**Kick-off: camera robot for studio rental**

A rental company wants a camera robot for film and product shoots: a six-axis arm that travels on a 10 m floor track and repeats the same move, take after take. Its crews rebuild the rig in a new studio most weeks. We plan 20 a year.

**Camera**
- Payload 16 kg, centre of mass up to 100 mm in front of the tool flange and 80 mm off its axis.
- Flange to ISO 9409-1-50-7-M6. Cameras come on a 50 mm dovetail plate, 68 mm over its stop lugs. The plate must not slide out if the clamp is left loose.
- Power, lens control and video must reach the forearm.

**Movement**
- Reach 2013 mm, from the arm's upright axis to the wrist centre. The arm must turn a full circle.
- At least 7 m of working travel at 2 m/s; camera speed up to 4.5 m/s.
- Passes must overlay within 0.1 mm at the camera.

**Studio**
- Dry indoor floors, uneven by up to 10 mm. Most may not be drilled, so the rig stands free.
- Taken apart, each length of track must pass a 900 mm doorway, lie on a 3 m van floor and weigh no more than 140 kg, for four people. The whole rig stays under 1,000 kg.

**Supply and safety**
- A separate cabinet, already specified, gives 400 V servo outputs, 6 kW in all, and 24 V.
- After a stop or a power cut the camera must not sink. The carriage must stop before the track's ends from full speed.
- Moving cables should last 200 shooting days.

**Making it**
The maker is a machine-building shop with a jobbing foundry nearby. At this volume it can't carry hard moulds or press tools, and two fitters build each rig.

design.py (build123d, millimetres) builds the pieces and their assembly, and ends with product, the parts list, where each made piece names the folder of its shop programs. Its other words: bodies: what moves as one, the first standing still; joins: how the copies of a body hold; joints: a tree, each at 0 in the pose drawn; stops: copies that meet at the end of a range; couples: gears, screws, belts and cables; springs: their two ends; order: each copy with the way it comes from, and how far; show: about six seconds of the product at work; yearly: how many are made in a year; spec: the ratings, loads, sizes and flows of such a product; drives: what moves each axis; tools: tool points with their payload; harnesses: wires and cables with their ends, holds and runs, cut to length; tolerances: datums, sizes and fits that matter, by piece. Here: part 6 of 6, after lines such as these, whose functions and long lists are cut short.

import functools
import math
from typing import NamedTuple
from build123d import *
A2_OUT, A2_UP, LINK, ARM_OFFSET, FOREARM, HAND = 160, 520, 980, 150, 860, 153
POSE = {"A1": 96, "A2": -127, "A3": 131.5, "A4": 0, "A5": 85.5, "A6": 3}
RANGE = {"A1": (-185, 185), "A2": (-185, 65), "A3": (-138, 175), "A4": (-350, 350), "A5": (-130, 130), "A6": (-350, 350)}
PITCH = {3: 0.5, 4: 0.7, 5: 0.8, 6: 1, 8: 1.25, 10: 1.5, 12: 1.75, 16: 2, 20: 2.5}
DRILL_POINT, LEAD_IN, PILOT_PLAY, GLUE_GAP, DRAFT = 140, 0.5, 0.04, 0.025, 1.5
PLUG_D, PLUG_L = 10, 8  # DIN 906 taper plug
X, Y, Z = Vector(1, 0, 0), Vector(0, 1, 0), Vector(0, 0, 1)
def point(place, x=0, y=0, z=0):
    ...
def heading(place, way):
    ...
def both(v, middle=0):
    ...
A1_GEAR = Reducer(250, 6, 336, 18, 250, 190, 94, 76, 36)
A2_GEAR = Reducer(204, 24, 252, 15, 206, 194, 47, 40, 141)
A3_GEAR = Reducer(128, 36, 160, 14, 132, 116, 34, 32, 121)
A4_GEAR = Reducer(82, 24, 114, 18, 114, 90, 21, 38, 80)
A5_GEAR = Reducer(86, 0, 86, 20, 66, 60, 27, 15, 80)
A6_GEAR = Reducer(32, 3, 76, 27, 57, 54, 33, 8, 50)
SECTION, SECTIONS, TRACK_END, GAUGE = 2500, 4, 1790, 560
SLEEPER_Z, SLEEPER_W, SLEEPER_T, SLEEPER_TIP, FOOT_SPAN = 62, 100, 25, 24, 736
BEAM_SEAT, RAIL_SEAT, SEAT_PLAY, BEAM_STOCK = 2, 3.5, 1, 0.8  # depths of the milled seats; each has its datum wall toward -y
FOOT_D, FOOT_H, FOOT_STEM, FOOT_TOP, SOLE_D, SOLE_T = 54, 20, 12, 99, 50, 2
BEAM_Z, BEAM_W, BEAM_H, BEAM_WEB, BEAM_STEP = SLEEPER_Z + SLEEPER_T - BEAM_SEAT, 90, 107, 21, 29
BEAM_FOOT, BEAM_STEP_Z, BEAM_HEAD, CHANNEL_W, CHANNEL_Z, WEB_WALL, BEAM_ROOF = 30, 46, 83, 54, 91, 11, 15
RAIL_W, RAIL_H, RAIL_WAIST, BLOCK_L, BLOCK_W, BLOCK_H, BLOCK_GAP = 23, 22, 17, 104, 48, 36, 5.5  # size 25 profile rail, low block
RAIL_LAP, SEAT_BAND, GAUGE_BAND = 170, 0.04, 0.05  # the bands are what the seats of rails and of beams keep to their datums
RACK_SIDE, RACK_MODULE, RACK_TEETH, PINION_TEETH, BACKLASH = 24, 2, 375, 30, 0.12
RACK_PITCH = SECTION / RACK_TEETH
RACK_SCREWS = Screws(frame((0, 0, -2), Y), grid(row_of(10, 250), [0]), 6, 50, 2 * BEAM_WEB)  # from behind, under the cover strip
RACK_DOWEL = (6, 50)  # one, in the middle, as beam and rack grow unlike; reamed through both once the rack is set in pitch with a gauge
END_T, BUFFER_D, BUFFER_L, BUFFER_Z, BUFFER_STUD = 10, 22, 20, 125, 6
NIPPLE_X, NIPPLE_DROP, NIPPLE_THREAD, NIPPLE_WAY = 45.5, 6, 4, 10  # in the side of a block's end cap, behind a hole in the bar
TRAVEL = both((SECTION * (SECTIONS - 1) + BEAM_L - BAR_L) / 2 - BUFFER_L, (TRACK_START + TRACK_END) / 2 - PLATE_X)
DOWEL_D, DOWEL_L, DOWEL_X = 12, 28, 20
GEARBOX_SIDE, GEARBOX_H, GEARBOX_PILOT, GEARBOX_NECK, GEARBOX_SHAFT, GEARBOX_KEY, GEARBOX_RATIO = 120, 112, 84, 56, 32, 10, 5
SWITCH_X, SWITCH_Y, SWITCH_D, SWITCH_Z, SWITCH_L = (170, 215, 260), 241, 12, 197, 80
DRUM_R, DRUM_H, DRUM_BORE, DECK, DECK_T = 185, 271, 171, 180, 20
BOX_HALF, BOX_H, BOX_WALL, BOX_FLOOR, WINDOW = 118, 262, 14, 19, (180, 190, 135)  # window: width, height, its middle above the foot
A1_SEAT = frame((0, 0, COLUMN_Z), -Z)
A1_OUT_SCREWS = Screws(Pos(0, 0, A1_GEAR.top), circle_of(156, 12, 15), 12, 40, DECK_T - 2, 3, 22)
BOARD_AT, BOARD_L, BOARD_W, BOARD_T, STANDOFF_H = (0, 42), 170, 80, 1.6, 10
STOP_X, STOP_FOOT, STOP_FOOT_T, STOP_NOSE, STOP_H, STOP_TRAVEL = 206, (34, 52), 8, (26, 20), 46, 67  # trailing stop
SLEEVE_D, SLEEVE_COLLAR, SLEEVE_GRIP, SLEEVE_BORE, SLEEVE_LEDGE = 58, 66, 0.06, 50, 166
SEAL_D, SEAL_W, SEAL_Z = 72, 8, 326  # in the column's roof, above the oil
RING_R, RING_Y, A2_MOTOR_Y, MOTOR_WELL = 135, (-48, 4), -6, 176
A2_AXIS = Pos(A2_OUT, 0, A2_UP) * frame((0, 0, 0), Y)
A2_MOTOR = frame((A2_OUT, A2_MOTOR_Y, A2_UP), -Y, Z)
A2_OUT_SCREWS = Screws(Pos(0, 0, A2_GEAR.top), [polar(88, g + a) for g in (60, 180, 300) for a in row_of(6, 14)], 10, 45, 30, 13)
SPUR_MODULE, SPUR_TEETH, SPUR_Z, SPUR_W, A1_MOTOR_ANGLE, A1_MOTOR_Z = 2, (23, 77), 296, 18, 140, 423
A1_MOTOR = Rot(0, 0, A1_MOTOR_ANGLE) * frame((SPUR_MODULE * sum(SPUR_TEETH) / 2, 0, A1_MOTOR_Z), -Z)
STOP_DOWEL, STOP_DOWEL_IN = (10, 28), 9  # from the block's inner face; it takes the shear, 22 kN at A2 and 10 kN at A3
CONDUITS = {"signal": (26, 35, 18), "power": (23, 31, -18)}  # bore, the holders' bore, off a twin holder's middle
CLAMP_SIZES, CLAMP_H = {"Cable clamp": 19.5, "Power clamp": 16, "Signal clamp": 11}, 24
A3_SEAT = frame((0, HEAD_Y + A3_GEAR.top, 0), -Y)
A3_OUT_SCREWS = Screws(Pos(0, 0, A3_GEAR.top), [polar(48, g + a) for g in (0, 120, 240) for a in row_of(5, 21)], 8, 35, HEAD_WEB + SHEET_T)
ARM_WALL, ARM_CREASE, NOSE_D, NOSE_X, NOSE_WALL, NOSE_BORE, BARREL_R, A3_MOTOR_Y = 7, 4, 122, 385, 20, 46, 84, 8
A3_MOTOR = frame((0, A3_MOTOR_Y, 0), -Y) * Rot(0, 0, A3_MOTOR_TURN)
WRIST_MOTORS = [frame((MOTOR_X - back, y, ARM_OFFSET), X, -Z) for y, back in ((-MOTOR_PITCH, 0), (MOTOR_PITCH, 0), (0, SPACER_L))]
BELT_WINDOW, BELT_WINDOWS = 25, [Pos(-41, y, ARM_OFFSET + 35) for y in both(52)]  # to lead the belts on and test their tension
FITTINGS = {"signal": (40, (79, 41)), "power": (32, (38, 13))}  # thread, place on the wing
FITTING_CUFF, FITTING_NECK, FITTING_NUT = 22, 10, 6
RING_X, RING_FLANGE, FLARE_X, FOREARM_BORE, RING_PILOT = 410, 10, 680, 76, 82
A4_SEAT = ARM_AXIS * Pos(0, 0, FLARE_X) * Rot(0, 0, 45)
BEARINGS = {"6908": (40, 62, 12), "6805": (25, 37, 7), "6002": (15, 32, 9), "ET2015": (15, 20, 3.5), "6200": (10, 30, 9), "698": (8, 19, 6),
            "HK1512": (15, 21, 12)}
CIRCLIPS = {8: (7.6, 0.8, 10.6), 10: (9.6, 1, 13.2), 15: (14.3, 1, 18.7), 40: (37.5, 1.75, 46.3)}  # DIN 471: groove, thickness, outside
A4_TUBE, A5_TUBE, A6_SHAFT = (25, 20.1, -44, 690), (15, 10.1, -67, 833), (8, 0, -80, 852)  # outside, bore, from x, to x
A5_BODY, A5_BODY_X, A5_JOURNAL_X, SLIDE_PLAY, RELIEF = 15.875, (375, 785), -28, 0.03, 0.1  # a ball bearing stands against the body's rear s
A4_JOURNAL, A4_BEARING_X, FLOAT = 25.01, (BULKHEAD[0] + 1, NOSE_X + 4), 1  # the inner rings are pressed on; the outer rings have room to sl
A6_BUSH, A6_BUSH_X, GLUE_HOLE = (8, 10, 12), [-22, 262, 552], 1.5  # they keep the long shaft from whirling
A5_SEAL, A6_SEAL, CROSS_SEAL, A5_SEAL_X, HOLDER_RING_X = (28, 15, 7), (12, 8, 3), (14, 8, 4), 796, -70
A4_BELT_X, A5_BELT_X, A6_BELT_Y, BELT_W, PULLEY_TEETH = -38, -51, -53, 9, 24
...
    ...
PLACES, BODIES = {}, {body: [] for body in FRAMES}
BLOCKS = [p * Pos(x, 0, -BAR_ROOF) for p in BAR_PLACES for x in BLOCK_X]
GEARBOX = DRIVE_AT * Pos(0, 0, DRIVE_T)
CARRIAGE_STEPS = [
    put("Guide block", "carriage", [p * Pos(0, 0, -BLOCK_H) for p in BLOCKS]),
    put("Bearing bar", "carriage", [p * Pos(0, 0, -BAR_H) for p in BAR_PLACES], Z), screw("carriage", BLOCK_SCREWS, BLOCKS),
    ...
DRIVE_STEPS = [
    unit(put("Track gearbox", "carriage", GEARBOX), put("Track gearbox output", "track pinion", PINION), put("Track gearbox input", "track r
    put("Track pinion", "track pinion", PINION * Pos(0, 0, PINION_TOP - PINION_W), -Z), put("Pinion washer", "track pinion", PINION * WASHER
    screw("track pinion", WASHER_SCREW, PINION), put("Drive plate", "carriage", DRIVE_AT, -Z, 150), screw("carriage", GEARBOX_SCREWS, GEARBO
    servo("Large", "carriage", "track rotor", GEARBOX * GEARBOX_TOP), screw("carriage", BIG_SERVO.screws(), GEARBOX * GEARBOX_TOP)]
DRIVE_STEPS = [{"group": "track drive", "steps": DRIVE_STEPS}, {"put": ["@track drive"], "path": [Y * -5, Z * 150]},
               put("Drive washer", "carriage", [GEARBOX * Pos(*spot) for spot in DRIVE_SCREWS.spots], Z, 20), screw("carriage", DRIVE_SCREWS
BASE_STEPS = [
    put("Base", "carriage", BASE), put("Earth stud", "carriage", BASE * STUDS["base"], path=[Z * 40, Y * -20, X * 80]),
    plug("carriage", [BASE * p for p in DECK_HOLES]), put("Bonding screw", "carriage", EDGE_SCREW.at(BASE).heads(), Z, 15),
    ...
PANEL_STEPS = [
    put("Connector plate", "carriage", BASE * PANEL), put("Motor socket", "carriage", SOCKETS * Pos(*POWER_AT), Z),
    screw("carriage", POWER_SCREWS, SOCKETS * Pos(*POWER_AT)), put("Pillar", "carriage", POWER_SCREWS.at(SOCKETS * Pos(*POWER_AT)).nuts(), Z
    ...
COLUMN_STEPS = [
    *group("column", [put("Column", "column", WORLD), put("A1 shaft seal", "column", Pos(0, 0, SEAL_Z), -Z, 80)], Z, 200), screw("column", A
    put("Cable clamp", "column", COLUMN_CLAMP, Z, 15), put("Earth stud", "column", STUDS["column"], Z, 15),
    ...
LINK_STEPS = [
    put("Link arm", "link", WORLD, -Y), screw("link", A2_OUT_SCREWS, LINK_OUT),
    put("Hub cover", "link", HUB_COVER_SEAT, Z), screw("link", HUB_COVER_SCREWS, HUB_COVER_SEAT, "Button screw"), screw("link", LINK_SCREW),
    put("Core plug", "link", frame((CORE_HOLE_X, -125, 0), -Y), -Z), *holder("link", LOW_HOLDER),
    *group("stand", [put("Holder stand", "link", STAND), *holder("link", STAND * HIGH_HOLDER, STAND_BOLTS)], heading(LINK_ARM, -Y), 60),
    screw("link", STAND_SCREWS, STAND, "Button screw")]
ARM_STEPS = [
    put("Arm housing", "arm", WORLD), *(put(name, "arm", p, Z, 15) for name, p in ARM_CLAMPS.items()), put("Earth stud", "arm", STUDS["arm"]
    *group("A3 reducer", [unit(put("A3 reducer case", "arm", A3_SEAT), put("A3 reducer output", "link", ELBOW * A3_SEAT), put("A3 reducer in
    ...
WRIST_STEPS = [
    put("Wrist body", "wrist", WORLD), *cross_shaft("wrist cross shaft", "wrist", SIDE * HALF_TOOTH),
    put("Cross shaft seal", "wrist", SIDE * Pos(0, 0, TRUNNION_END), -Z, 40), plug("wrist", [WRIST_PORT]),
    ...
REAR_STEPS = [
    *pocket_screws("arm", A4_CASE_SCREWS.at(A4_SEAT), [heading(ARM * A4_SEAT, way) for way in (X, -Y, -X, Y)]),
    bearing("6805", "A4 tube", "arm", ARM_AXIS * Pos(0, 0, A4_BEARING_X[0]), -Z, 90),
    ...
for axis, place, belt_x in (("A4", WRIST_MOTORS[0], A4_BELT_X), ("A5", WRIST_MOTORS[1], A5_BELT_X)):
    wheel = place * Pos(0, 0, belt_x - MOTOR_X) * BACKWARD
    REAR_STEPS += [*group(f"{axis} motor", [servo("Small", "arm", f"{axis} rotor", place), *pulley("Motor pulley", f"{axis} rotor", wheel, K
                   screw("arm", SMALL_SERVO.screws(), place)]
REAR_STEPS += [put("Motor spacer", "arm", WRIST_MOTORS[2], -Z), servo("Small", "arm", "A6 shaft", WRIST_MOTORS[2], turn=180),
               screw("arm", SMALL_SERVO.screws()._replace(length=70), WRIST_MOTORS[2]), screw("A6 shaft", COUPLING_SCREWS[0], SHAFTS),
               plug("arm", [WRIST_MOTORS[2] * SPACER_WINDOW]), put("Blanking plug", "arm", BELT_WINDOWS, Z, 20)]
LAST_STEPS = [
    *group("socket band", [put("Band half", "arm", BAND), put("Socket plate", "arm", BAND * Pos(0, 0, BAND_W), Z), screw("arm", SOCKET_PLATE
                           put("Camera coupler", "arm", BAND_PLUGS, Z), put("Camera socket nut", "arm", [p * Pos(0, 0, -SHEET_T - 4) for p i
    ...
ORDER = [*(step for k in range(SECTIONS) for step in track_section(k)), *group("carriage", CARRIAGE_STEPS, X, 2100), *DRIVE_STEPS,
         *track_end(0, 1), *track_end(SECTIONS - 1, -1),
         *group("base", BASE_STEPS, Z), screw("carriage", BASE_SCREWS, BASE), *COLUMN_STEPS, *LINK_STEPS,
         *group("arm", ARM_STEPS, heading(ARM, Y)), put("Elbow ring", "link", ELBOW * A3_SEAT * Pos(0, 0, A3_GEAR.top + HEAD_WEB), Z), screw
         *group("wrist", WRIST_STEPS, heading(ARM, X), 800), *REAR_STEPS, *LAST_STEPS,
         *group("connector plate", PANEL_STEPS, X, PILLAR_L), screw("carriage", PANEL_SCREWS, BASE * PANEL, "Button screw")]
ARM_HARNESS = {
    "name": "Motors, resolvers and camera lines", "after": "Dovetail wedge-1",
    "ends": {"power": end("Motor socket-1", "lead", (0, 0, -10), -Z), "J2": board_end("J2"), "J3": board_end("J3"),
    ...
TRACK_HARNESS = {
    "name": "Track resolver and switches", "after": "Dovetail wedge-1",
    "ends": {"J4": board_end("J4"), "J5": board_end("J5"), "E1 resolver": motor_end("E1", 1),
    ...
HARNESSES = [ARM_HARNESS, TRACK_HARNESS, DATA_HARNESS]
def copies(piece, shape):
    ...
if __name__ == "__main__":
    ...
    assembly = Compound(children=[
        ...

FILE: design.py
        *copies("Rack", make_rack()),  # Rack
        *copies("Rack dowel", make_dowel(*RACK_DOWEL)),  # Rack dowel
        *copies("Strip clamp", make_strip_clamp()),  # Strip clamp
        *copies("Nut M6", make_nut(6, 10, 5.2)),  # Nut M6
        *copies("Cover strip", make_cover_strip()),  # Cover strip
        *copies("Joint plate", make_joint_plate()),  # Joint plate
        *copies("Joint key", make_joint_key()),  # Joint key
        *copies("Web joiner", make_web_joiner()),  # Web joiner
        *copies("End plate", make_end_plate()),  # End plate
        *copies("End buffer", make_end_buffer()),  # End buffer
        *copies("Switch flag", make_switch_flag()),  # Switch flag
        *copies("Elbow ring", make_elbow_ring()),  # Elbow ring
        *copies("Button screw M4x10", make_button_screw(4, 10)),  # Button screw M4x10
        *copies("Button screw M5x12", make_button_screw(5, 12)),  # Button screw M5x12
        *copies("Button screw M5x16", make_button_screw(5, 16)),  # Button screw M5x16
        *copies("Button screw M5x20", make_button_screw(5, 20)),  # Button screw M5x20
        *copies("Button screw M5x25", make_button_screw(5, 25)),  # Button screw M5x25
        *copies("Cap screw M5x25", make_cap_screw(5, 25)),  # Cap screw M5x25
        *copies("Cap screw M3x6", make_cap_screw(3, 6)),  # Cap screw M3x6
        *copies("Cap screw M3x8", make_cap_screw(3, 8)),  # Cap screw M3x8
        *copies("Cap screw M4x6", make_cap_screw(4, 6)),  # Cap screw M4x6
        *copies("Cap screw M4x10", make_cap_screw(4, 10)),  # Cap screw M4x10
        *copies("Cap screw M4x12", make_cap_screw(4, 12)),  # Cap screw M4x12
        *copies("Cap screw M4x16", make_cap_screw(4, 16)),  # Cap screw M4x16
        *copies("Cap screw M4x20", make_cap_screw(4, 20)),  # Cap screw M4x20
        *copies("Cap screw M4x25", make_cap_screw(4, 25)),  # Cap screw M4x25
        *copies("Cap screw M4x30", make_cap_screw(4, 30)),  # Cap screw M4x30
        *copies("Cap screw M5x12", make_cap_screw(5, 12)),  # Cap screw M5x12
        *copies("Cap screw M5x16", make_cap_screw(5, 16)),  # Cap screw M5x16
        *copies("Cap screw M5x20", make_cap_screw(5, 20)),  # Cap screw M5x20
        *copies("Cap screw M5x70", make_cap_screw(5, 70)),  # Cap screw M5x70
        *copies("Cap screw M6x16", make_cap_screw(6, 16)),  # Cap screw M6x16
        *copies("Cap screw M6x20", make_cap_screw(6, 20)),  # Cap screw M6x20
        *copies("Cap screw M6x25", make_cap_screw(6, 25)),  # Cap screw M6x25
        *copies("Cap screw M6x30", make_cap_screw(6, 30)),  # Cap screw M6x30
        *copies("Cap screw M6x50", make_cap_screw(6, 50)),  # Cap screw M6x50
        *copies("Cap screw M6x60", make_cap_screw(6, 60)),  # Cap screw M6x60
        *copies("Cap screw M8x16", make_cap_screw(8, 16)),  # Cap screw M8x16
        *copies("Cap screw M8x20", make_cap_screw(8, 20)),  # Cap screw M8x20
        *copies("Cap screw M8x25", make_cap_screw(8, 25)),  # Cap screw M8x25
        *copies("Cap screw M8x30", make_cap_screw(8, 30)),  # Cap screw M8x30
        *copies("Cap screw M8x35", make_cap_screw(8, 35)),  # Cap screw M8x35
        *copies("Cap screw M8x45", make_cap_screw(8, 45)),  # Cap screw M8x45
        *copies("Cap screw M10x16", make_cap_screw(10, 16)),  # Cap screw M10x16
        *copies("Cap screw M10x25", make_cap_screw(10, 25)),  # Cap screw M10x25
        *copies("Cap screw M10x30", make_cap_screw(10, 30)),  # Cap screw M10x30
        *copies("Cap screw M10x45", make_cap_screw(10, 45)),  # Cap screw M10x45
        *copies("Cap screw M12x30", make_cap_screw(12, 30)),  # Cap screw M12x30
        *copies("Cap screw M12x40", make_cap_screw(12, 40)),  # Cap screw M12x40
        *copies("Cap screw M20x50", make_cap_screw(20, 50)),  # Cap screw M20x50
        *copies("Set screw M4x6", make_set_screw(4, 6)),  # Set screw M4x6
    ])


# ================================================================ the product
def threads(bores):
    return [{"male": False, "d": b.d, "pitch": b.pitch(), "from": b.at, "to": b.at + b.way * b.depth} for b in bores if b.pitch()]


def thread(d, pitch, z0, z1, male=True):
    return [{"male": male, "d": d, "pitch": pitch, "from": [0, 0, z0], "to": [0, 0, z1]}]


def bought(name, material, finish, grams, tapped=(), **more):
    return {"bought": name, "material": material, "finish": finish, "grams": grams, **({"threads": tapped} if tapped else {}), **more}


BLACK, ANODISED, BLACKENED = "#0c0c0d gloss paint", "#141416 anodised", "blackened steel"
MADE = {
    ("aluminium 6063-T6", "aluminium"): ["Rack beam", "Plain beam"],
    ("aluminium 6061-T6", ANODISED): ["Sleeper", "Bearing bar", "Drive plate", "Motor spacer", "Band half", "Gauge bridge", "Camera spacer", "Camera mount", "Dovetail wedge"],
    ("aluminium 6061-T6", BLACK): ["Motor plate", "Forearm", "Forearm ring"],
    ("aluminium 6061-T6", "aluminium"): ["Pinion holder"],
    ("aluminium 7075-T6", BLACK): ["Drive cheek", "Belt cheek", "Hand block"],
    ("aluminium 5052-H32", "#242426 paint"): ["Cover strip"],
    ("aluminium A356", BLACK): ["Arm housing", "Wrist body"],
    ("cast iron", BLACK): ["Base"],
    ("ductile iron", BLACK): ["Column", "Link arm"],
    ("structural steel S355", "#18181a paint"): ["Carriage plate", "Riser", "Strip clamp", "Joint plate", "Joint key", "Web joiner", "End plate",
                                                 "Tow arm", "Stop guide", "A2 stop block", "A3 stop block"],
    ("mild steel S235", BLACK): ["Base floor", "Connector plate", "Hub cover", "Holder stand"],
    ("mild steel S235", "zinc steel"): ["Switch flag", "Pinion washer"],
    ("stainless steel 304", "stainless steel"): ["Conduit shelf", "Elbow bracket", "Plug guard", "Elbow ring", "Socket plate", "Rim plate"],
    ("stainless steel 303", "stainless steel"): ["Safety catch", "Idler eccentric", "Gauge post"],
    ("spring steel", "bright steel"): ["Catch spring"],
    ("alloy steel 42CrMo4", BLACKENED): ["Track pinion", "Trailing stop", "Tool flange"],
    ("alloy steel 42CrMo4", "bright steel"): ["A1 wheel", "A1 pinion", "A4 tube", "A5 tube", "Cross shaft"],
    ("hardened shaft steel", "bright steel"): ["A6 shaft"],
    ("steel C45", BLACKENED): ["Cable sleeve"],
    ("PA12", BLACK): ["Wrist cover", "Drive cover"],
    ("PA12", "black plastic"): ["Cable hood", "Hood saddle", "Trunk post", "Trunk cap", "Loom guide", "Board cover", "Pinion guard"],
    ("rubber NBR", "black rubber"): ["Buffer pad"],
    ("FR4", "green plastic"): ["Resolver board"]}
PIECES = {name: {"folder": name.lower().replace(" ", "_"), "material": material, "finish": finish} for (material, finish), names in MADE.items() for name in names}
PIECES["Carriage plate"]["threads"] = threads(PLATE_BORES)
for kind, standard in (("Cap screw", "ISO4762"), ("Button screw", "ISO7380"), ("Set screw", "ISO4026")):
    PIECES |= {name: {"bought": name.replace(kind, standard), "finish": BLACKENED} for name in PLACES if name.startswith(kind)}
for size, name, grams in (("Large", "AC servo motor 400 V 3.5 kW, 11 N m, 32 N m peak, 4500 rpm, with resolver and 24 V brake 13 N m", (9400, 3200)),
                          ("Medium", "AC servo motor 400 V 1.6 kW, 5 N m, 15 N m peak, 4500 rpm, with resolver and 24 V brake 6 N m", (4700, 1500)),
                          ("Small", "AC servo motor 400 V 0.6 kW, 1.5 N m, 4.5 N m peak, 6000 rpm, with resolver and 24 V brake 1.9 N m", (2200, 600))):
    PIECES |= {f"{size} servo": bought(name, "aluminium", "#1c1c1e paint", grams[0]), f"{size} servo rotor": bought(name, "steel", "bright steel", grams[1])}
PIECES["Medium servo"]["threads"] = threads(PLUG_GUARD_TAPS)
PIECES["Medium servo socket"] = bought(PIECES["Medium servo"]["bought"], "zinc", "nickel", 60)
REDUCERS = {
    "cycloidal reducer, hollow, 36 to 1, 1200 N m, sealed, with angular contact main bearings for 4000 N m": {
        "A1 reducer case": (15000, A1_CASE_TAPS), "A1 reducer carrier": (12000, A1_OUT_SCREWS.tapped()), "A1 reducer centre gear": (1400, CENTRE_GEAR_BORES)},
    "cycloidal reducer, 141 to 1, 1250 N m, sealed, with angular contact main bearings for 3400 N m": {
        "A2 reducer case": (5500, []), "A2 reducer output": (11000, A2_OUT_SCREWS.tapped()), "A2 reducer input gear": (550, [])},
    "cycloidal reducer, 121 to 1, 410 N m, sealed, with angular contact main bearings for 1660 N m": {
        "A3 reducer case": (2200, []), "A3 reducer output": (4000, A3_OUT_SCREWS.tapped()), "A3 reducer input gear": (500, [])},
    "strain wave reducer, hollow unit 25, 80 to 1, 63 N m, sealed, with crossed roller bearing": {
        "A4 reducer case": (700, A4_CASE_TAPS), "A4 reducer output": (800, A4_OUT_SCREWS.tapped()), "A4 reducer wave generator": (230, A4_INPUT_BORES)},
    "strain wave reducer, flat unit 25, 80 to 1, 60 N m, sealed, with crossed roller bearing": {
        "A5 reducer case": (480, []), "A5 reducer output": (440, A5_OUT_SCREWS.tapped()), "A5 reducer input shaft": (40, [])},
    "strain wave reducer, unit 20, 50 to 1, 25 N m, sealed, with crossed roller bearing": {
        "A6 reducer case": (400, []), "A6 reducer output": (380, A6_OUT_SCREWS.tapped()), "A6 reducer input shaft": (16, [])},
    "planetary gearbox 120, 5 to 1, 200 N m, low backlash": {
        "Track gearbox": (6200, GEARBOX_BORES), "Track gearbox output": (2400, WASHER_THREAD), "Track gearbox input": (450, [])}}
for name, parts in REDUCERS.items():
    PIECES |= {part: bought(name, "alloy steel", BLACKENED, grams, threads(bores)) for part, (grams, bores) in parts.items()}
for size in ("6805", "6002", "6200", "698", "688"):
    PIECES |= {f"Bearing {size} {ring} ring": {"bought": f"BEARING {size}"} for ring in ("inner", "outer")}
for size, name, grams in (("6908", "deep groove ball bearing 6908-2RZ, 40 x 62 x 12", (45, 67)), ("ET2015", "thin section ball bearing ET2015, 15 x 20 x 3.5", (0.9, 1.4))):
    PIECES |= {f"Bearing {size} {ring} ring": bought(name, "bearing steel", "bright steel", g) for ring, g in zip(("inner", "outer"), grams)}

for name, (pitch, hole, key, _) in PULLEYS.items():
    PIECES[name] = bought(f"long-hub toothed pulley, pitch {pitch}, {PULLEY_TEETH} teeth, bored {hole} H7", "aluminium 6061", "aluminium", 2 * pitch ** 2, threads(pulley_bores(pitch, hole, key)))
for name, g, kind, grams in (("Small mitre gear", SMALL_MITRE, "hardened", 14), ("Large mitre gear", LARGE_MITRE, "right-hand spiral, hardened and ground", 75),
                             ("Tube mitre gear", TUBE_MITRE, "left-hand spiral, hardened and ground, long keyed hub", 100)):
    PIECES[name] = bought(f"mitre bevel gear, module {g.module}, {g.teeth} teeth, {kind}, bore {g.hole}", "alloy steel", "bright steel", grams)
for (d, (_, thickness, _)), grams in zip(CIRCLIPS.items(), (0.2, 0.4, 0.7, 6)):
    PIECES[f"Circlip {d}"] = bought(f"shaft circlip DIN 471 {d} x {thickness}", "spring steel", BLACKENED, grams, flexible=True)
for (d, length), grams in zip(PINS.values(), (0.3, 0.9)):
    PIECES[f"Spring pin {d}x{length}"] = bought(f"slotted spring pin ISO 8752 {d} x {length}, heavy duty", "spring steel", BLACKENED, grams, flexible=True)
for name, length in FEELERS.items():
    PIECES[f"{name} zero gauge"] = bought(f"mastering gauge cartridge M8 with cap and sprung feeler, {length} long, 5 travel", "stainless steel", "stainless steel",
                                          13 + length // 18, thread(GAUGE_THREAD, PITCH[GAUGE_THREAD], 0, -7))
FOOT = "levelling foot M12 x 80, base 54, stainless, with non-slip rubber sole, 900 kg"
RAIL = "profile rail and carriage 25, long, low, in lengths of 2330, 2500 and 170 with ends ground to butt, 32.7 kN"
PIECES |= {
    "Guide rail": bought(RAIL, "bearing steel", "ground steel", 8000),
    "First guide rail": bought(RAIL, "bearing steel", "ground steel", 7455),
    "Short guide rail": bought(RAIL, "bearing steel", "ground steel", 545),
    "Guide block": bought(RAIL, "bearing steel", BLACKENED, 620, threads(BLOCK_TAPS)),
    "Rack": bought("helical rack, module 2, 24 x 24 x 2500, hardened and ground", "steel C45", BLACKENED, 10300, threads(RACK_SCREWS.tapped())),
    "Swivel foot": bought(FOOT, "stainless steel", "chrome", 240, thread(FOOT_STEM, PITCH[FOOT_STEM], FOOT_H + 7, FOOT_TOP)),
    "Foot sole": bought(FOOT, "rubber NBR", "black rubber", 5),
    "Grease nipple": bought("funnel grease nipple M4", "steel", "zinc steel", 1, thread(NIPPLE_THREAD, PITCH[NIPPLE_THREAD], 0, -4)),
    "Taper plug": bought("taper screw plug DIN906 M10x1, steel, hexagon socket 5", "mild steel S235", BLACKENED, 3.9, thread(PLUG_D, 1, 0, -PLUG_L)),
    "Blanking plug": bought("blanking plug M25 x 1.5", "PA6", "black plastic", 4, thread(BELT_WINDOW, 1.5, 0, -7)),
    "Bonding screw": {"bought": "ISO7380 M6x10", "finish": "stainless steel"}, "Rack dowel": {"bought": "ISO2338 {}x{}".format(*RACK_DOWEL)},
    "Stop dowel": bought("hardened dowel pin ISO 8734 {} m6 x {}".format(*STOP_DOWEL), "bearing steel", "ground steel", 17),
    "Serrated nut M8": bought("serrated earthing nut M8", "steel", "zinc steel", 5, thread(8, PITCH[8], 0, 6.5, False)),
    "Foot lock nut": {"bought": "ISO4035 M12", "finish": "stainless steel"},
    "End buffer": bought("rubber buffer 22 x 20 with M6 stud", "rubber", "black rubber", 16, thread(BUFFER_STUD, 1, 0, END_T)),
    "Track switch": bought("inductive proximity switch M12, 24 V, 4 mm, normally closed", "brass", "chrome", 35, thread(SWITCH_D, 1, 0, SWITCH_L - 10)),
    "Switch nut": {"bought": "ISO4035 M12x1", "finish": "chrome"},
    "Base dowel": {"bought": f"ISO2338 {DOWEL_D}x{DOWEL_L}"}, "Cheek dowel": {"bought": "ISO2338 5x12"}, "Flange dowel": {"bought": "ISO2338 6x20"},
    "Plate dowel": {"bought": "ISO2338 5x12"}, "Drive washer": {"bought": "ISO7089 M10", "finish": BLACKENED},
    "Lock nut M5": {"bought": "ISO7040 M5"}, "Nut M5": {"bought": "ISO4032 M5"}, "Nut M6": {"bought": "ISO4032 M6", "finish": BLACKENED},
    "Hood sleeve": bought("compression limiter for M6, 6.4 x 8 x 50", "steel", "zinc steel", 7),
    "Mitre shim": bought("shim ring DIN 988, 15 x 21 x 1.5", "steel", "bright steel", 2),
    "Tube key": bought("parallel key DIN6885 A 2 x 2 x 10, steel C45", "steel C45", "bright steel", 0.3),
    "A6 shim": bought("shim ring 8 x 11 x 1", "steel", "bright steel", 0.3),
    "A5 seal": bought("radial shaft seal 15 x 28 x 7, FKM", "rubber FKM", "black rubber", 6),
    "A6 seal": bought("radial shaft seal G 8 x 12 x 3", "rubber NBR", "black rubber", 0.4),
    "Cross shaft seal": bought("radial shaft seal 8 x 14 x 4 with garter spring, FKM, 0.5 bar", "rubber FKM", "black rubber", 1),
    "Holder O-ring": bought("O-ring 44 x 2 NBR", "rubber NBR", "black rubber", 0.6),
    "A6 steady bush": bought("sintered bronze bush 8 x 10 x 12", "sintered bronze", "bronze", 2.2),
    "Coupling": bought("bellows coupling 32 x 44, 4.5 N m, clamp hubs, bores 14 with keyway and 8", "aluminium", "aluminium", 55, threads(COUPLING_TAPS)),
    "A1 shaft seal": bought("radial shaft seal 58 x 72 x 8, FKM", "rubber FKM", "black rubber", 22),
    "Sleeve O-ring": bought("O-ring 62 x 2 NBR", "rubber NBR", "black rubber", 0.8),
    "A2 O-ring": bought("O-ring 200 x 2 NBR", "rubber NBR", "black rubber", 2.5),
    "A3 O-ring": bought("O-ring 124 x 2 NBR", "rubber NBR", "black rubber", 1.5),
    "A4 O-ring": bought("O-ring 78 x 2 NBR", "rubber NBR", "black rubber", 1),
    "Needle bearing HK1512": bought("drawn cup needle bearing HK1512, 15 x 21 x 12", "bearing steel", "bright steel", 11),
    "Motor belt": bought("timing belt HTD 5M, 9 wide, endless, 260 long, 52 teeth", "rubber", "black rubber", 9, flexible=True),
    "Wrist belt": bought("timing belt HTD 3M, 9 wide, endless, 225 long, 75 teeth", "rubber", "black rubber", 4.4, flexible=True),
    "Twin conduit holder": bought("twin conduit holder 35 and 31 with hinged lid", "PA6", "black plastic", 42),
    **{f"{name.capitalize()} conduit fitting": bought(f"divisible conduit fitting {CONDUITS[name][1]}, M{d} x 1.5", "PA6", "black plastic", 14, thread(d, 1.5, 0, -FITTING_NECK))
       for name, (d, _) in FITTINGS.items()},
    **{f"{name.capitalize()} conduit fitting nut": bought(f"divisible lock nut M{d} x 1.5", "PA6", "black plastic", 3, thread(d, 1.5, 0, FITTING_NUT, False)) for name, (d, _) in FITTINGS.items()},
    "Clamp lever": bought("adjustable clamping lever M5 x 25, 40 long", "stainless steel", "stainless steel", 22, thread(JAW_SCREWS.d, PITCH[JAW_SCREWS.d], 0, -JAW_SCREWS.length)),
    "Tie mount": bought("screw-on cable tie mount 22 x 14", "PA6", "light grey plastic", 2),
    "Standoff": bought("hexagon standoff M3 x 10, male and female", "brass", "brass", 2, thread(3, 0.5, 0, -5) + thread(3, 0.5, STANDOFF_H, 3, False)),
    "Pillar": bought("hexagon spacer M4 x 100, female at both ends", "steel", "zinc steel", 31, threads(PILLAR_TAPS)),
    "Motor socket": bought("heavy-duty panel socket, size 24 B, 46 pins, leading earth contact with 12-way earth frame, screen frame with 7 band clamps, 500 V 16 A",
                           "aluminium", "dark grey paint", 290),
    "Data socket": bought("M23 panel socket, 12 pins", "brass", "chrome", 45, thread(20, 1.5, 0, -14)),
    "Panel nut": bought("panel nut M20 x 1.5", "brass", "chrome", 6, thread(20, 1.5, 0, 4, False)),
    "Camera socket": bought("M12 panel socket, 8 pins", "brass", "chrome", 18, thread(12, 1, 0, -14)),
    "Limit socket": bought("M12 panel socket, 12 pins", "brass", "chrome", 18, thread(12, 1, 0, -14)),
    "Camera socket nut": bought("panel nut M12 x 1", "brass", "chrome", 4, thread(12, 1, 0, 4, False)),
    "Camera coupler": bought("M12 bulkhead coupler, 8 pins", "brass", "chrome", 18, thread(12, 1, 0, -14)),
    "Cable gland": bought("cable gland M20 x 1.5, for 7 to 12", "brass", "chrome", 50, thread(20, 1.5, 0, -9)),  # the second has an insert with four holes
    "Cable bush": bought("slit rubber cable bush with a locating rib, for a 36 clamp, 20 long", "rubber NBR", "black rubber", 9),
    **{name: bought(f"hinged cable clamp {int(d)} with M8 stud", "PA6", "black plastic", 9, thread(8, PITCH[8], 0, -10)) for name, d in CLAMP_SIZES.items()},
    "Earth stud": bought("earthing stud M8 with M6 terminal and nut", "brass", "brass", 14, thread(8, PITCH[8], 0, -10)),
    "Core plug": bought("core plug DIN 443, 40", "steel", BLACK, 22)}


def seats(bores):
    """The fit of pilots, dowel holes and bearing seats."""
    return {"general": "ISO 2768-mK", "features": [{"at": b.at + b.way * b.depth / 2, "d": b.d, "size": "H7", "ra": 1.6} for b in bores if b.kind == "seat"]}


def fits(*rounds):
    """rounds: diameter, a place on it along z, its fit and, under a seal's lip, its roughness."""
    return {"general": "ISO 2768-mK", "features": [{"at": [0, 0, z], "d": d, "size": size, "ra": min([*ra, 0.8 if size[-1] in "56" else 1.6])} for d, z, size, *ra in rounds]}


def faces(datums, places, band, bores=()):
    """Milled faces that are held to their datums."""
    return {"general": "ISO 2768-mK", "datums": datums, "features": [{"at": at, "place": band} for at in places] + seats(bores)["features"]}


def beam_faces(bores=()):
    return faces([[0, 0, 0], [0, -BEAM_W / 2, 6]], [[0, RAIL_W / 3, CHANNEL_Z], [0, -RAIL_W / 2, CHANNEL_Z + RAIL_SEAT / 2]], SEAT_BAND, bores)


def sleeper_faces():
    near, far = ([[0, y, SLEEPER_T - BEAM_SEAT], [0, y - BEAM_W / 2, SLEEPER_T - BEAM_SEAT / 2]] for y in both(GAUGE / 2))
    return faces(far, near, GAUGE_BAND)


def rings(ring, how, hosts):
    return [[f"Bearing {size} {ring} ring-{k + 1}", host, how] for size in hosts for k, host in enumerate(hosts[size]) if host]


def hinge(name, on, moves, place, **more):
    return {"name": name, "type": "hinge", "on": on, "moves": moves, "at": point(place), "axis": heading(place, Z), **more}


def main_axis(name, on, moves, place):
    return hinge(name, on, moves, place, range=[end - POSE[name] for end in RANGE[name]])


def geared(follows, drive, ratio, follower, driver, **more):
    return {"follows": follows, "drive": drive, "ratio": ratio, "between": [follower, driver], **more}


def motor_drive(joint, size, copy, rated, peak, speed, **more):
    return {"joint": joint, "by": [f"{size} servo-{copy}", f"{size} servo rotor-{copy}"], "rated": rated, "peak": peak, "speed": speed, "brake": True, **more}


PINNED = ["Cross shaft-1", "A6 shaft-1", "Cross shaft-2", "A6 reducer input shaft-1", "Cross shaft-1", "Cross shaft-2"]
product = {
    "name": "Camera robot arm on a track",
    "yearly": 20,
    "pieces": PIECES,
    "bodies": BODIES,
    # Dowels (m6), the small bearings' journals (js5) and the shaft seals are drawn at their nominal size, without their interference
    # The core plug is 0.3 oversize and goes in with sealant; the rubber cable bushes are drawn 1 oversize in their clamps
    "joins": [
        *([f"Base dowel-{k}", f"Riser-{k + 2}", "press"] for k in (1, 2)), *([f"Cheek dowel-{k}", "Hand block-1", "press"] for k in (1, 2, 3, 4)),
        *([f"Rack dowel-{k + 1}", f"Rack beam-{k + 1}", "press"] for k in range(SECTIONS)), ["Stop dowel-1", "Column-1", "press"], ["Stop dowel-2", "Arm housing-1", "press"],
        *([f"Buffer pad-{2 * k + n}", host, "glue"] for k, host in enumerate(("Trailing stop-1", "A2 stop block-1", "A3 stop block-1")) for n in (1, 2)),
        *([f"Plate dowel-{k}", "Arm housing-1", "press"] for k in (1, 2)), ["Needle bearing HK1512-1", "A4 tube-1", "press"],
        *([f"A6 steady bush-{k + 1}", "A5 tube-1", "glue"] for k in range(len(A6_BUSH_X))), ["Tube mitre gear-1", "A5 tube-1", "press"],
        *([f"Spring pin 2.5x14-{k + 1}", host, "press"] for k, host in enumerate(PINNED)), ["Spring pin 3x28-1", "A5 reducer input shaft-1", "press"],
        ["Coupling-1", "A6 shaft-1", "clamp"], ["Coupling-1", "Small servo rotor-3", "clamp"], ["Gauge post-1", "Hand block-1", "press"],
        ["A5 seal-1", "Pinion holder-1", "press"], ["Cross shaft seal-1", "Wrist body-1", "press"], ["A6 seal-1", "A5 tube-1", "press"],
        *rings("inner", "press", {"6908": ["A1 pinion-1"], "6805": ["A4 tube-1", "Wrist body-1", "A4 tube-1"], "6002": ["A5 tube-1"], "ET2015": ["A5 tube-1"], "698": ["A6 shaft-1"],
                                  "6200": ["Idler eccentric-1"], "688": ["Cross shaft-1"] * 2 + ["Cross shaft-2"] * 2}),
        # Outer rings take retaining compound, which holds when the housing is warm. Those of the A4 tube, whose load stands still, float: the wave generator locates it.
        *rings("outer", "glue", {"6908": ["Column-1"], "6805": [None, "Belt cheek-1"], "6002": ["Pinion holder-1"], "ET2015": ["A4 tube-1"],
                                 "698": ["Tube mitre gear-1"], "688": ["Wrist body-1", "Wrist body-1", "Belt cheek-1", "Hand block-1"]}),
        ["Cable bush-1", "Trunk cap-1", "clamp"], ["Cable bush-2", "Cable hood-1", "clamp"],
        ["A1 shaft seal-1", "Column-1", "press"], ["Cable sleeve-1", "Base-1", "press"], ["Core plug-1", "Link arm-1", "press"], ["Flange dowel-1", "Tool flange-1", "press"]],
    # The axes' ranges are the controller's. The hard stops of A1, A2 and A3 lie about 2 degrees beyond them, and are not under "stops"
    # Their steel shoulders and dowels hold a drive's peak torque, and their pads cushion a jog; after a crash at speed they are renewed.
    "joints": [
        {"name": "track", "type": "slide", "on": "track", "moves": "carriage", "at": point(BLOCKS[0]), "axis": X, "range": TRAVEL},
        main_axis("A1", "carriage", "column", BASE * Pos(0, 0, DECK + 50)),
        main_axis("A2", "column", "link", COLUMN * A2_AXIS * Pos(0, 0, RING_Y[0])),
        main_axis("A3", "link", "arm", ARM * SIDE * Pos(0, 0, point(A3_SEAT).Y)),
        main_axis("A4", "arm", "wrist", ARM * A4_SEAT),
        main_axis("A5", "wrist", "fork", WRIST * SIDE),
        main_axis("A6", "fork", "flange", FORK * A6_SEAT),
        {"name": "trailing stop", "type": "slide", "on": "carriage", "moves": "trailing stop", "at": point(BASE, STOP_X, 0, BOX_H), "axis": Y, "range": both(STOP_TRAVEL)},
        hinge("track pinion", "carriage", "track pinion", GEARBOX), hinge("track rotor", "carriage", "track rotor", GEARBOX * Pos(0, 0, GEARBOX_H)),
        hinge("A1 wheel", "column", "A1 wheel", COLUMN * A1_SEAT), hinge("A1 rotor", "column", "A1 rotor", COLUMN * A1_MOTOR),
        hinge("A2 rotor", "column", "A2 rotor", COLUMN * A2_MOTOR), hinge("A3 rotor", "arm", "A3 rotor", ARM * A3_MOTOR),
        hinge("A4 tube", "arm", "A4 tube", ARM * A4_SEAT), hinge("A4 rotor", "arm", "A4 rotor", ARM * WRIST_MOTORS[0]),
        hinge("A5 input", "wrist", "A5 input", WRIST * A5_SEAT), hinge("A5 tube", "wrist", "A5 tube", WRIST * WRIST_AXIS * Pos(0, 0, HOLDER_FRONT)),
        hinge("A5 rotor", "arm", "A5 rotor", ARM * WRIST_MOTORS[1]),
        hinge("A6 input", "fork", "A6 input", FORK * A6_SEAT), hinge("fork cross shaft", "fork", "fork cross shaft", FORK * Pos(CROSS_X, GEAR_FLOOR, 0) * SIDE),
        hinge("wrist cross shaft", "wrist", "wrist cross shaft", WRIST * Pos(0, GEAR_FLOOR, 0) * SIDE),
        hinge("A6 shaft", "wrist", "A6 shaft", WRIST * WRIST_AXIS * Pos(0, 0, A6_BEARING_X - FOREARM)), hinge("idler", "fork", "idler", FORK * IDLER),
        {"name": "catch", "type": "slide", "on": "flange", "moves": "catch", "at": point(FLANGE * CATCH), "axis": heading(FLANGE, Z), "range": [-CATCH_RISE, 0]}],
    "springs": [{"copy": "Catch spring-1", "from": ["flange", point(FLANGE * CATCH, z=-CATCH_RISE)], "to": ["catch", point(FLANGE * CATCH, z=CATCH_SOCKET[1])]}],
    # A key on the cabinet bridges the limits while the pendant's enabling switch is held, to jog on a flag and off it.
    "stops": [{"joint": "track", "at": TRAVEL[1], "between": ["Bearing bar-2", "End buffer-1"]}, {"joint": "track", "at": TRAVEL[0], "between": ["Bearing bar-2", "End buffer-3"]},
              *({"joint": "trailing stop", "at": at, "between": [f"Buffer pad-{k + 1}", "Stop guide-1"]} for k, at in enumerate(both(STOP_TRAVEL))),
              *({"joint": "catch", "at": at, "between": [copy, "Camera mount-1"]} for at, copy in zip((-CATCH_RISE, 0), BODIES["catch"]))],
    # The reducers are sealed units, and go on with flange sealant. A1's spur pair and the mitre gears in the wrist body run in oil, the pair in the hand block in grease.
    # The guide blocks are greased through their nipples, and the rack with a brush.
    "couples": [
        geared("track pinion", "track", 360 / (PINION_TEETH * RACK_PITCH), "Track pinion-1", "Rack-1"),
        geared("track rotor", "track pinion", GEARBOX_RATIO, "Track gearbox input-1", "Track gearbox output-1", unit=True),
        geared("A1 wheel", "A1", A1_GEAR.ratio, "A1 reducer centre gear-1", "A1 reducer case-1", unit=True),
        geared("A1 rotor", "A1 wheel", -SPUR_TEETH[1] / SPUR_TEETH[0], "A1 pinion-1", "A1 wheel-1"),
        geared("A2 rotor", "A2", -A2_GEAR.ratio, "A2 reducer input gear-1", "A2 reducer output-1", unit=True),
        geared("A3 rotor", "A3", A3_GEAR.ratio, "A3 reducer input gear-1", "A3 reducer case-1", unit=True),
        geared("A4 tube", "A4", -A4_GEAR.ratio, "A4 reducer wave generator-1", "A4 reducer output-1", unit=True),
        {"follows": "A4 rotor", "drive": "A4 tube", "between": ["Motor pulley-1", "A4 pulley-1"], "belt": "Motor belt-1"},
        geared("A5 input", "A5", -A5_GEAR.ratio, "A5 reducer input shaft-1", "A5 reducer output-1", unit=True),
        geared("A5 tube", "A5 input", 1, "Tube mitre gear-1", "Large mitre gear-1"),
        {"follows": "A5 rotor", "drive": "A5 tube", "between": ["Motor pulley-2", "A5 pulley-1"], "belt": "Motor belt-2"},
        geared("A6 input", "A6", -A6_GEAR.ratio, "A6 reducer input shaft-1", "A6 reducer output-1", unit=True),
        geared("fork cross shaft", "A6 input", 1, "Small mitre gear-3", "Small mitre gear-4"),
        {"follows": "wrist cross shaft", "drive": "fork cross shaft", "between": ["Cross shaft pulley-1", "Plain cross shaft pulley-1"], "belt": "Wrist belt-1"},
        geared("A6 shaft", "wrist cross shaft", -1, "Small mitre gear-2", "Small mitre gear-1")],
    # Standing free, the track bears 1600 N m of A2 with the arm out across it, and the controller plans its moves and its stopping ramps within that.
    # After an amplifier's fault A2's brake alone gives up to 2300 N m, which rocks a free track; for fast swings across it, and for A2's peak,
    #   the crew straps the sleepers to the floor between the beams, with 2.5 kN on each.
    # The A6 motor turns with A5 as well as with A4
    "drives": [motor_drive("track", "Large", 1, 1400, 3200, 2000), motor_drive("A1", "Large", 2, 950, 2400, 200), motor_drive("A2", "Large", 3, 1250, 3000, 175),
               motor_drive("A3", "Medium", 1, 410, 1000, 190), motor_drive("A4", "Small", 1, 63, 137, 430),
               motor_drive("A5", "Small", 2, 60, 120, 430, **{"with": "A4"}), motor_drive("A6", "Small", 3, 25, 56, 630, **{"with": "A4"})],
    "tools": [{"on": "Tool flange-1", "at": point(FLANGE), "payload_kg": 16}],
    # The cabinet, with battery, inverter, servo amplifiers, safety relay and stop button, stands apart; its cables trail beside the track from the tow arm, and plug into the base.
    # 400 V three-phase, one amplifier an axis, by the motor socket (16 A a pin): track, A1 and A2 7 A, 21 A peak, on 1.5 mm2;
    #   A3 3.5 A, 10 A peak, on 0.75 mm2; A4 to A6 1.4 A, 4 A peak, on 0.5 mm2. Each amplifier trips on its motor's I2t.
    # Each motor's earth core, and a wire each from base, connector plate, column and arm housing, end on the earth frame of the socket's leading contact.
    #   Carriage and risers are bonded by their bare bolted faces; track and base also take an earth lead each from the cabinet.
    # 24 V for the brakes, 0.8 A each, from the amplifiers' brake outputs, on a pair in each motor cable; without it the brakes close.
    # 24 V, 0.4 A, by the data socket to the resolver board (fuse 0.5 A), which makes 5 V and 3.3 V, samples all resolvers at once 8000 times a second,
    #   and sends their angles over RS-422 at 10 Mbit/s: J2 reads A1 to A3, J3 A4 to A6, J4 the track, and J5 its reference switch.
    # The two limit switches open on a flag or a broken wire; they go by their own socket to the safety relay's two channels, and not through the board.
    # The stop button or a limit opens both channels. The relay's instant contacts take torque off the track and drop its brake supply. The arm makes a stop of category 1:
    #   its amplifiers brake it on its ramp, after 1 s delayed contacts drop its brake supply, and 0.2 s later, with the brakes closed, others take its torque off.
    #   The battery carries all this through a power cut.
    # Two camera lines pass from base to forearm: 24 V at 4 A on doubled pins with lens control and frame sync, and Ethernet video.
    "harnesses": HARNESSES,

    "tolerances": {"Column": seats(sum(COLUMN_BORES.values(), [])), "Link arm": seats(LINK_BORES), "Arm housing": seats(ARM_BORES),
                   "Wrist body": seats(WRIST_BORES), "Belt cheek": seats(BELT_CHEEK_BORES), "Drive cheek": seats(DRIVE_CHEEK_BORES),
                   "Hand block": seats(BLOCK_BORES), "Base": seats(BASE_BORES), "Motor plate": seats(MOTOR_PLATE_BORES),
                   "Rack beam": beam_faces([b._replace(depth=WEB_WALL) for b in RACK_DOWEL_BORES]), "Plain beam": beam_faces(), "Sleeper": sleeper_faces(),
                   "Camera mount": seats(MOUNT_BORES), "Forearm": fits((RING_PILOT, RING_X + 2, "H7"), (A4_GEAR.pilot, FLARE_X - 10, "H7")),
                   "Forearm ring": fits((BEARINGS["6805"][1], NOSE_X + 8, "H7"), (NOSE_BORE - PILOT_PLAY, NOSE_X - 2, "h7"), (RING_PILOT - PILOT_PLAY, RING_X + 2, "h7")),
                   "Pinion holder": fits((BEARINGS["6002"][1], HOLDER_FRONT - 4, "H7"), (A5_SEAL[0], A5_SEAL_X - FOREARM, "H8"), (HOLDER_D - PILOT_PLAY, HOLDER_FRONT - 4, "h7")),
                   "Tool flange": fits((FLANGE_PILOT, -3, "H7"), (FLANGE_D, -6, "h8"), (A6_GEAR.output, 1 - FLANGE_T, "H7")),
                   "A4 tube": fits((CUP_SEAT[0], A4_BELT_X, "H6"), (A4_TUBE[0] - SLIDE_PLAY, FLARE_X, "js6"), *((A4_JOURNAL, x + 3, "js5") for x in A4_BEARING_X)),
                   "Cross shaft": fits((CROSS_SEAL[1], TRUNNION_END + 2, "js5", 0.4), (BEARINGS["688"][0], CROSS_SEAT_Y[1] - 2, "js5")),
                   "Cable sleeve": fits((SLEEVE_COLLAR + SLEEVE_GRIP, DECK - 3, "js6"), (SLEEVE_D, SEAL_Z + 4, "h8", 0.4)),
                   "A5 tube": fits((A5_TUBE[0], A4_BELT_X, "h5"), (A5_TUBE[0], A5_BEARING_X + 4, "js5"))},
    "order": ORDER,
    "show": [{"move": {"track": -900, "A1": -45, "A2": 45, "A3": -35, "A4": 25, "A5": -25, "A6": 45}, "seconds": 1.8},
             {"move": {"track": -1700, "A1": 25, "A2": 30, "A3": -70, "A4": -20, "A5": -135, "A6": -60}, "seconds": 2},
             {"move": {"track": 0, "A1": 0, "A2": 0, "A3": 0, "A4": 0, "A5": 0, "A6": 0}, "seconds": 2.4}],
    # The rig's mass is an estimate: arm 255 kg, carriage 130 kg, four sections of 120 kg and their fittings.
    "spec": {"grams": 900000, "volts": 400, "watts": 6000, "mates": [["Tool flange-1", "PCD 50"]]},
}
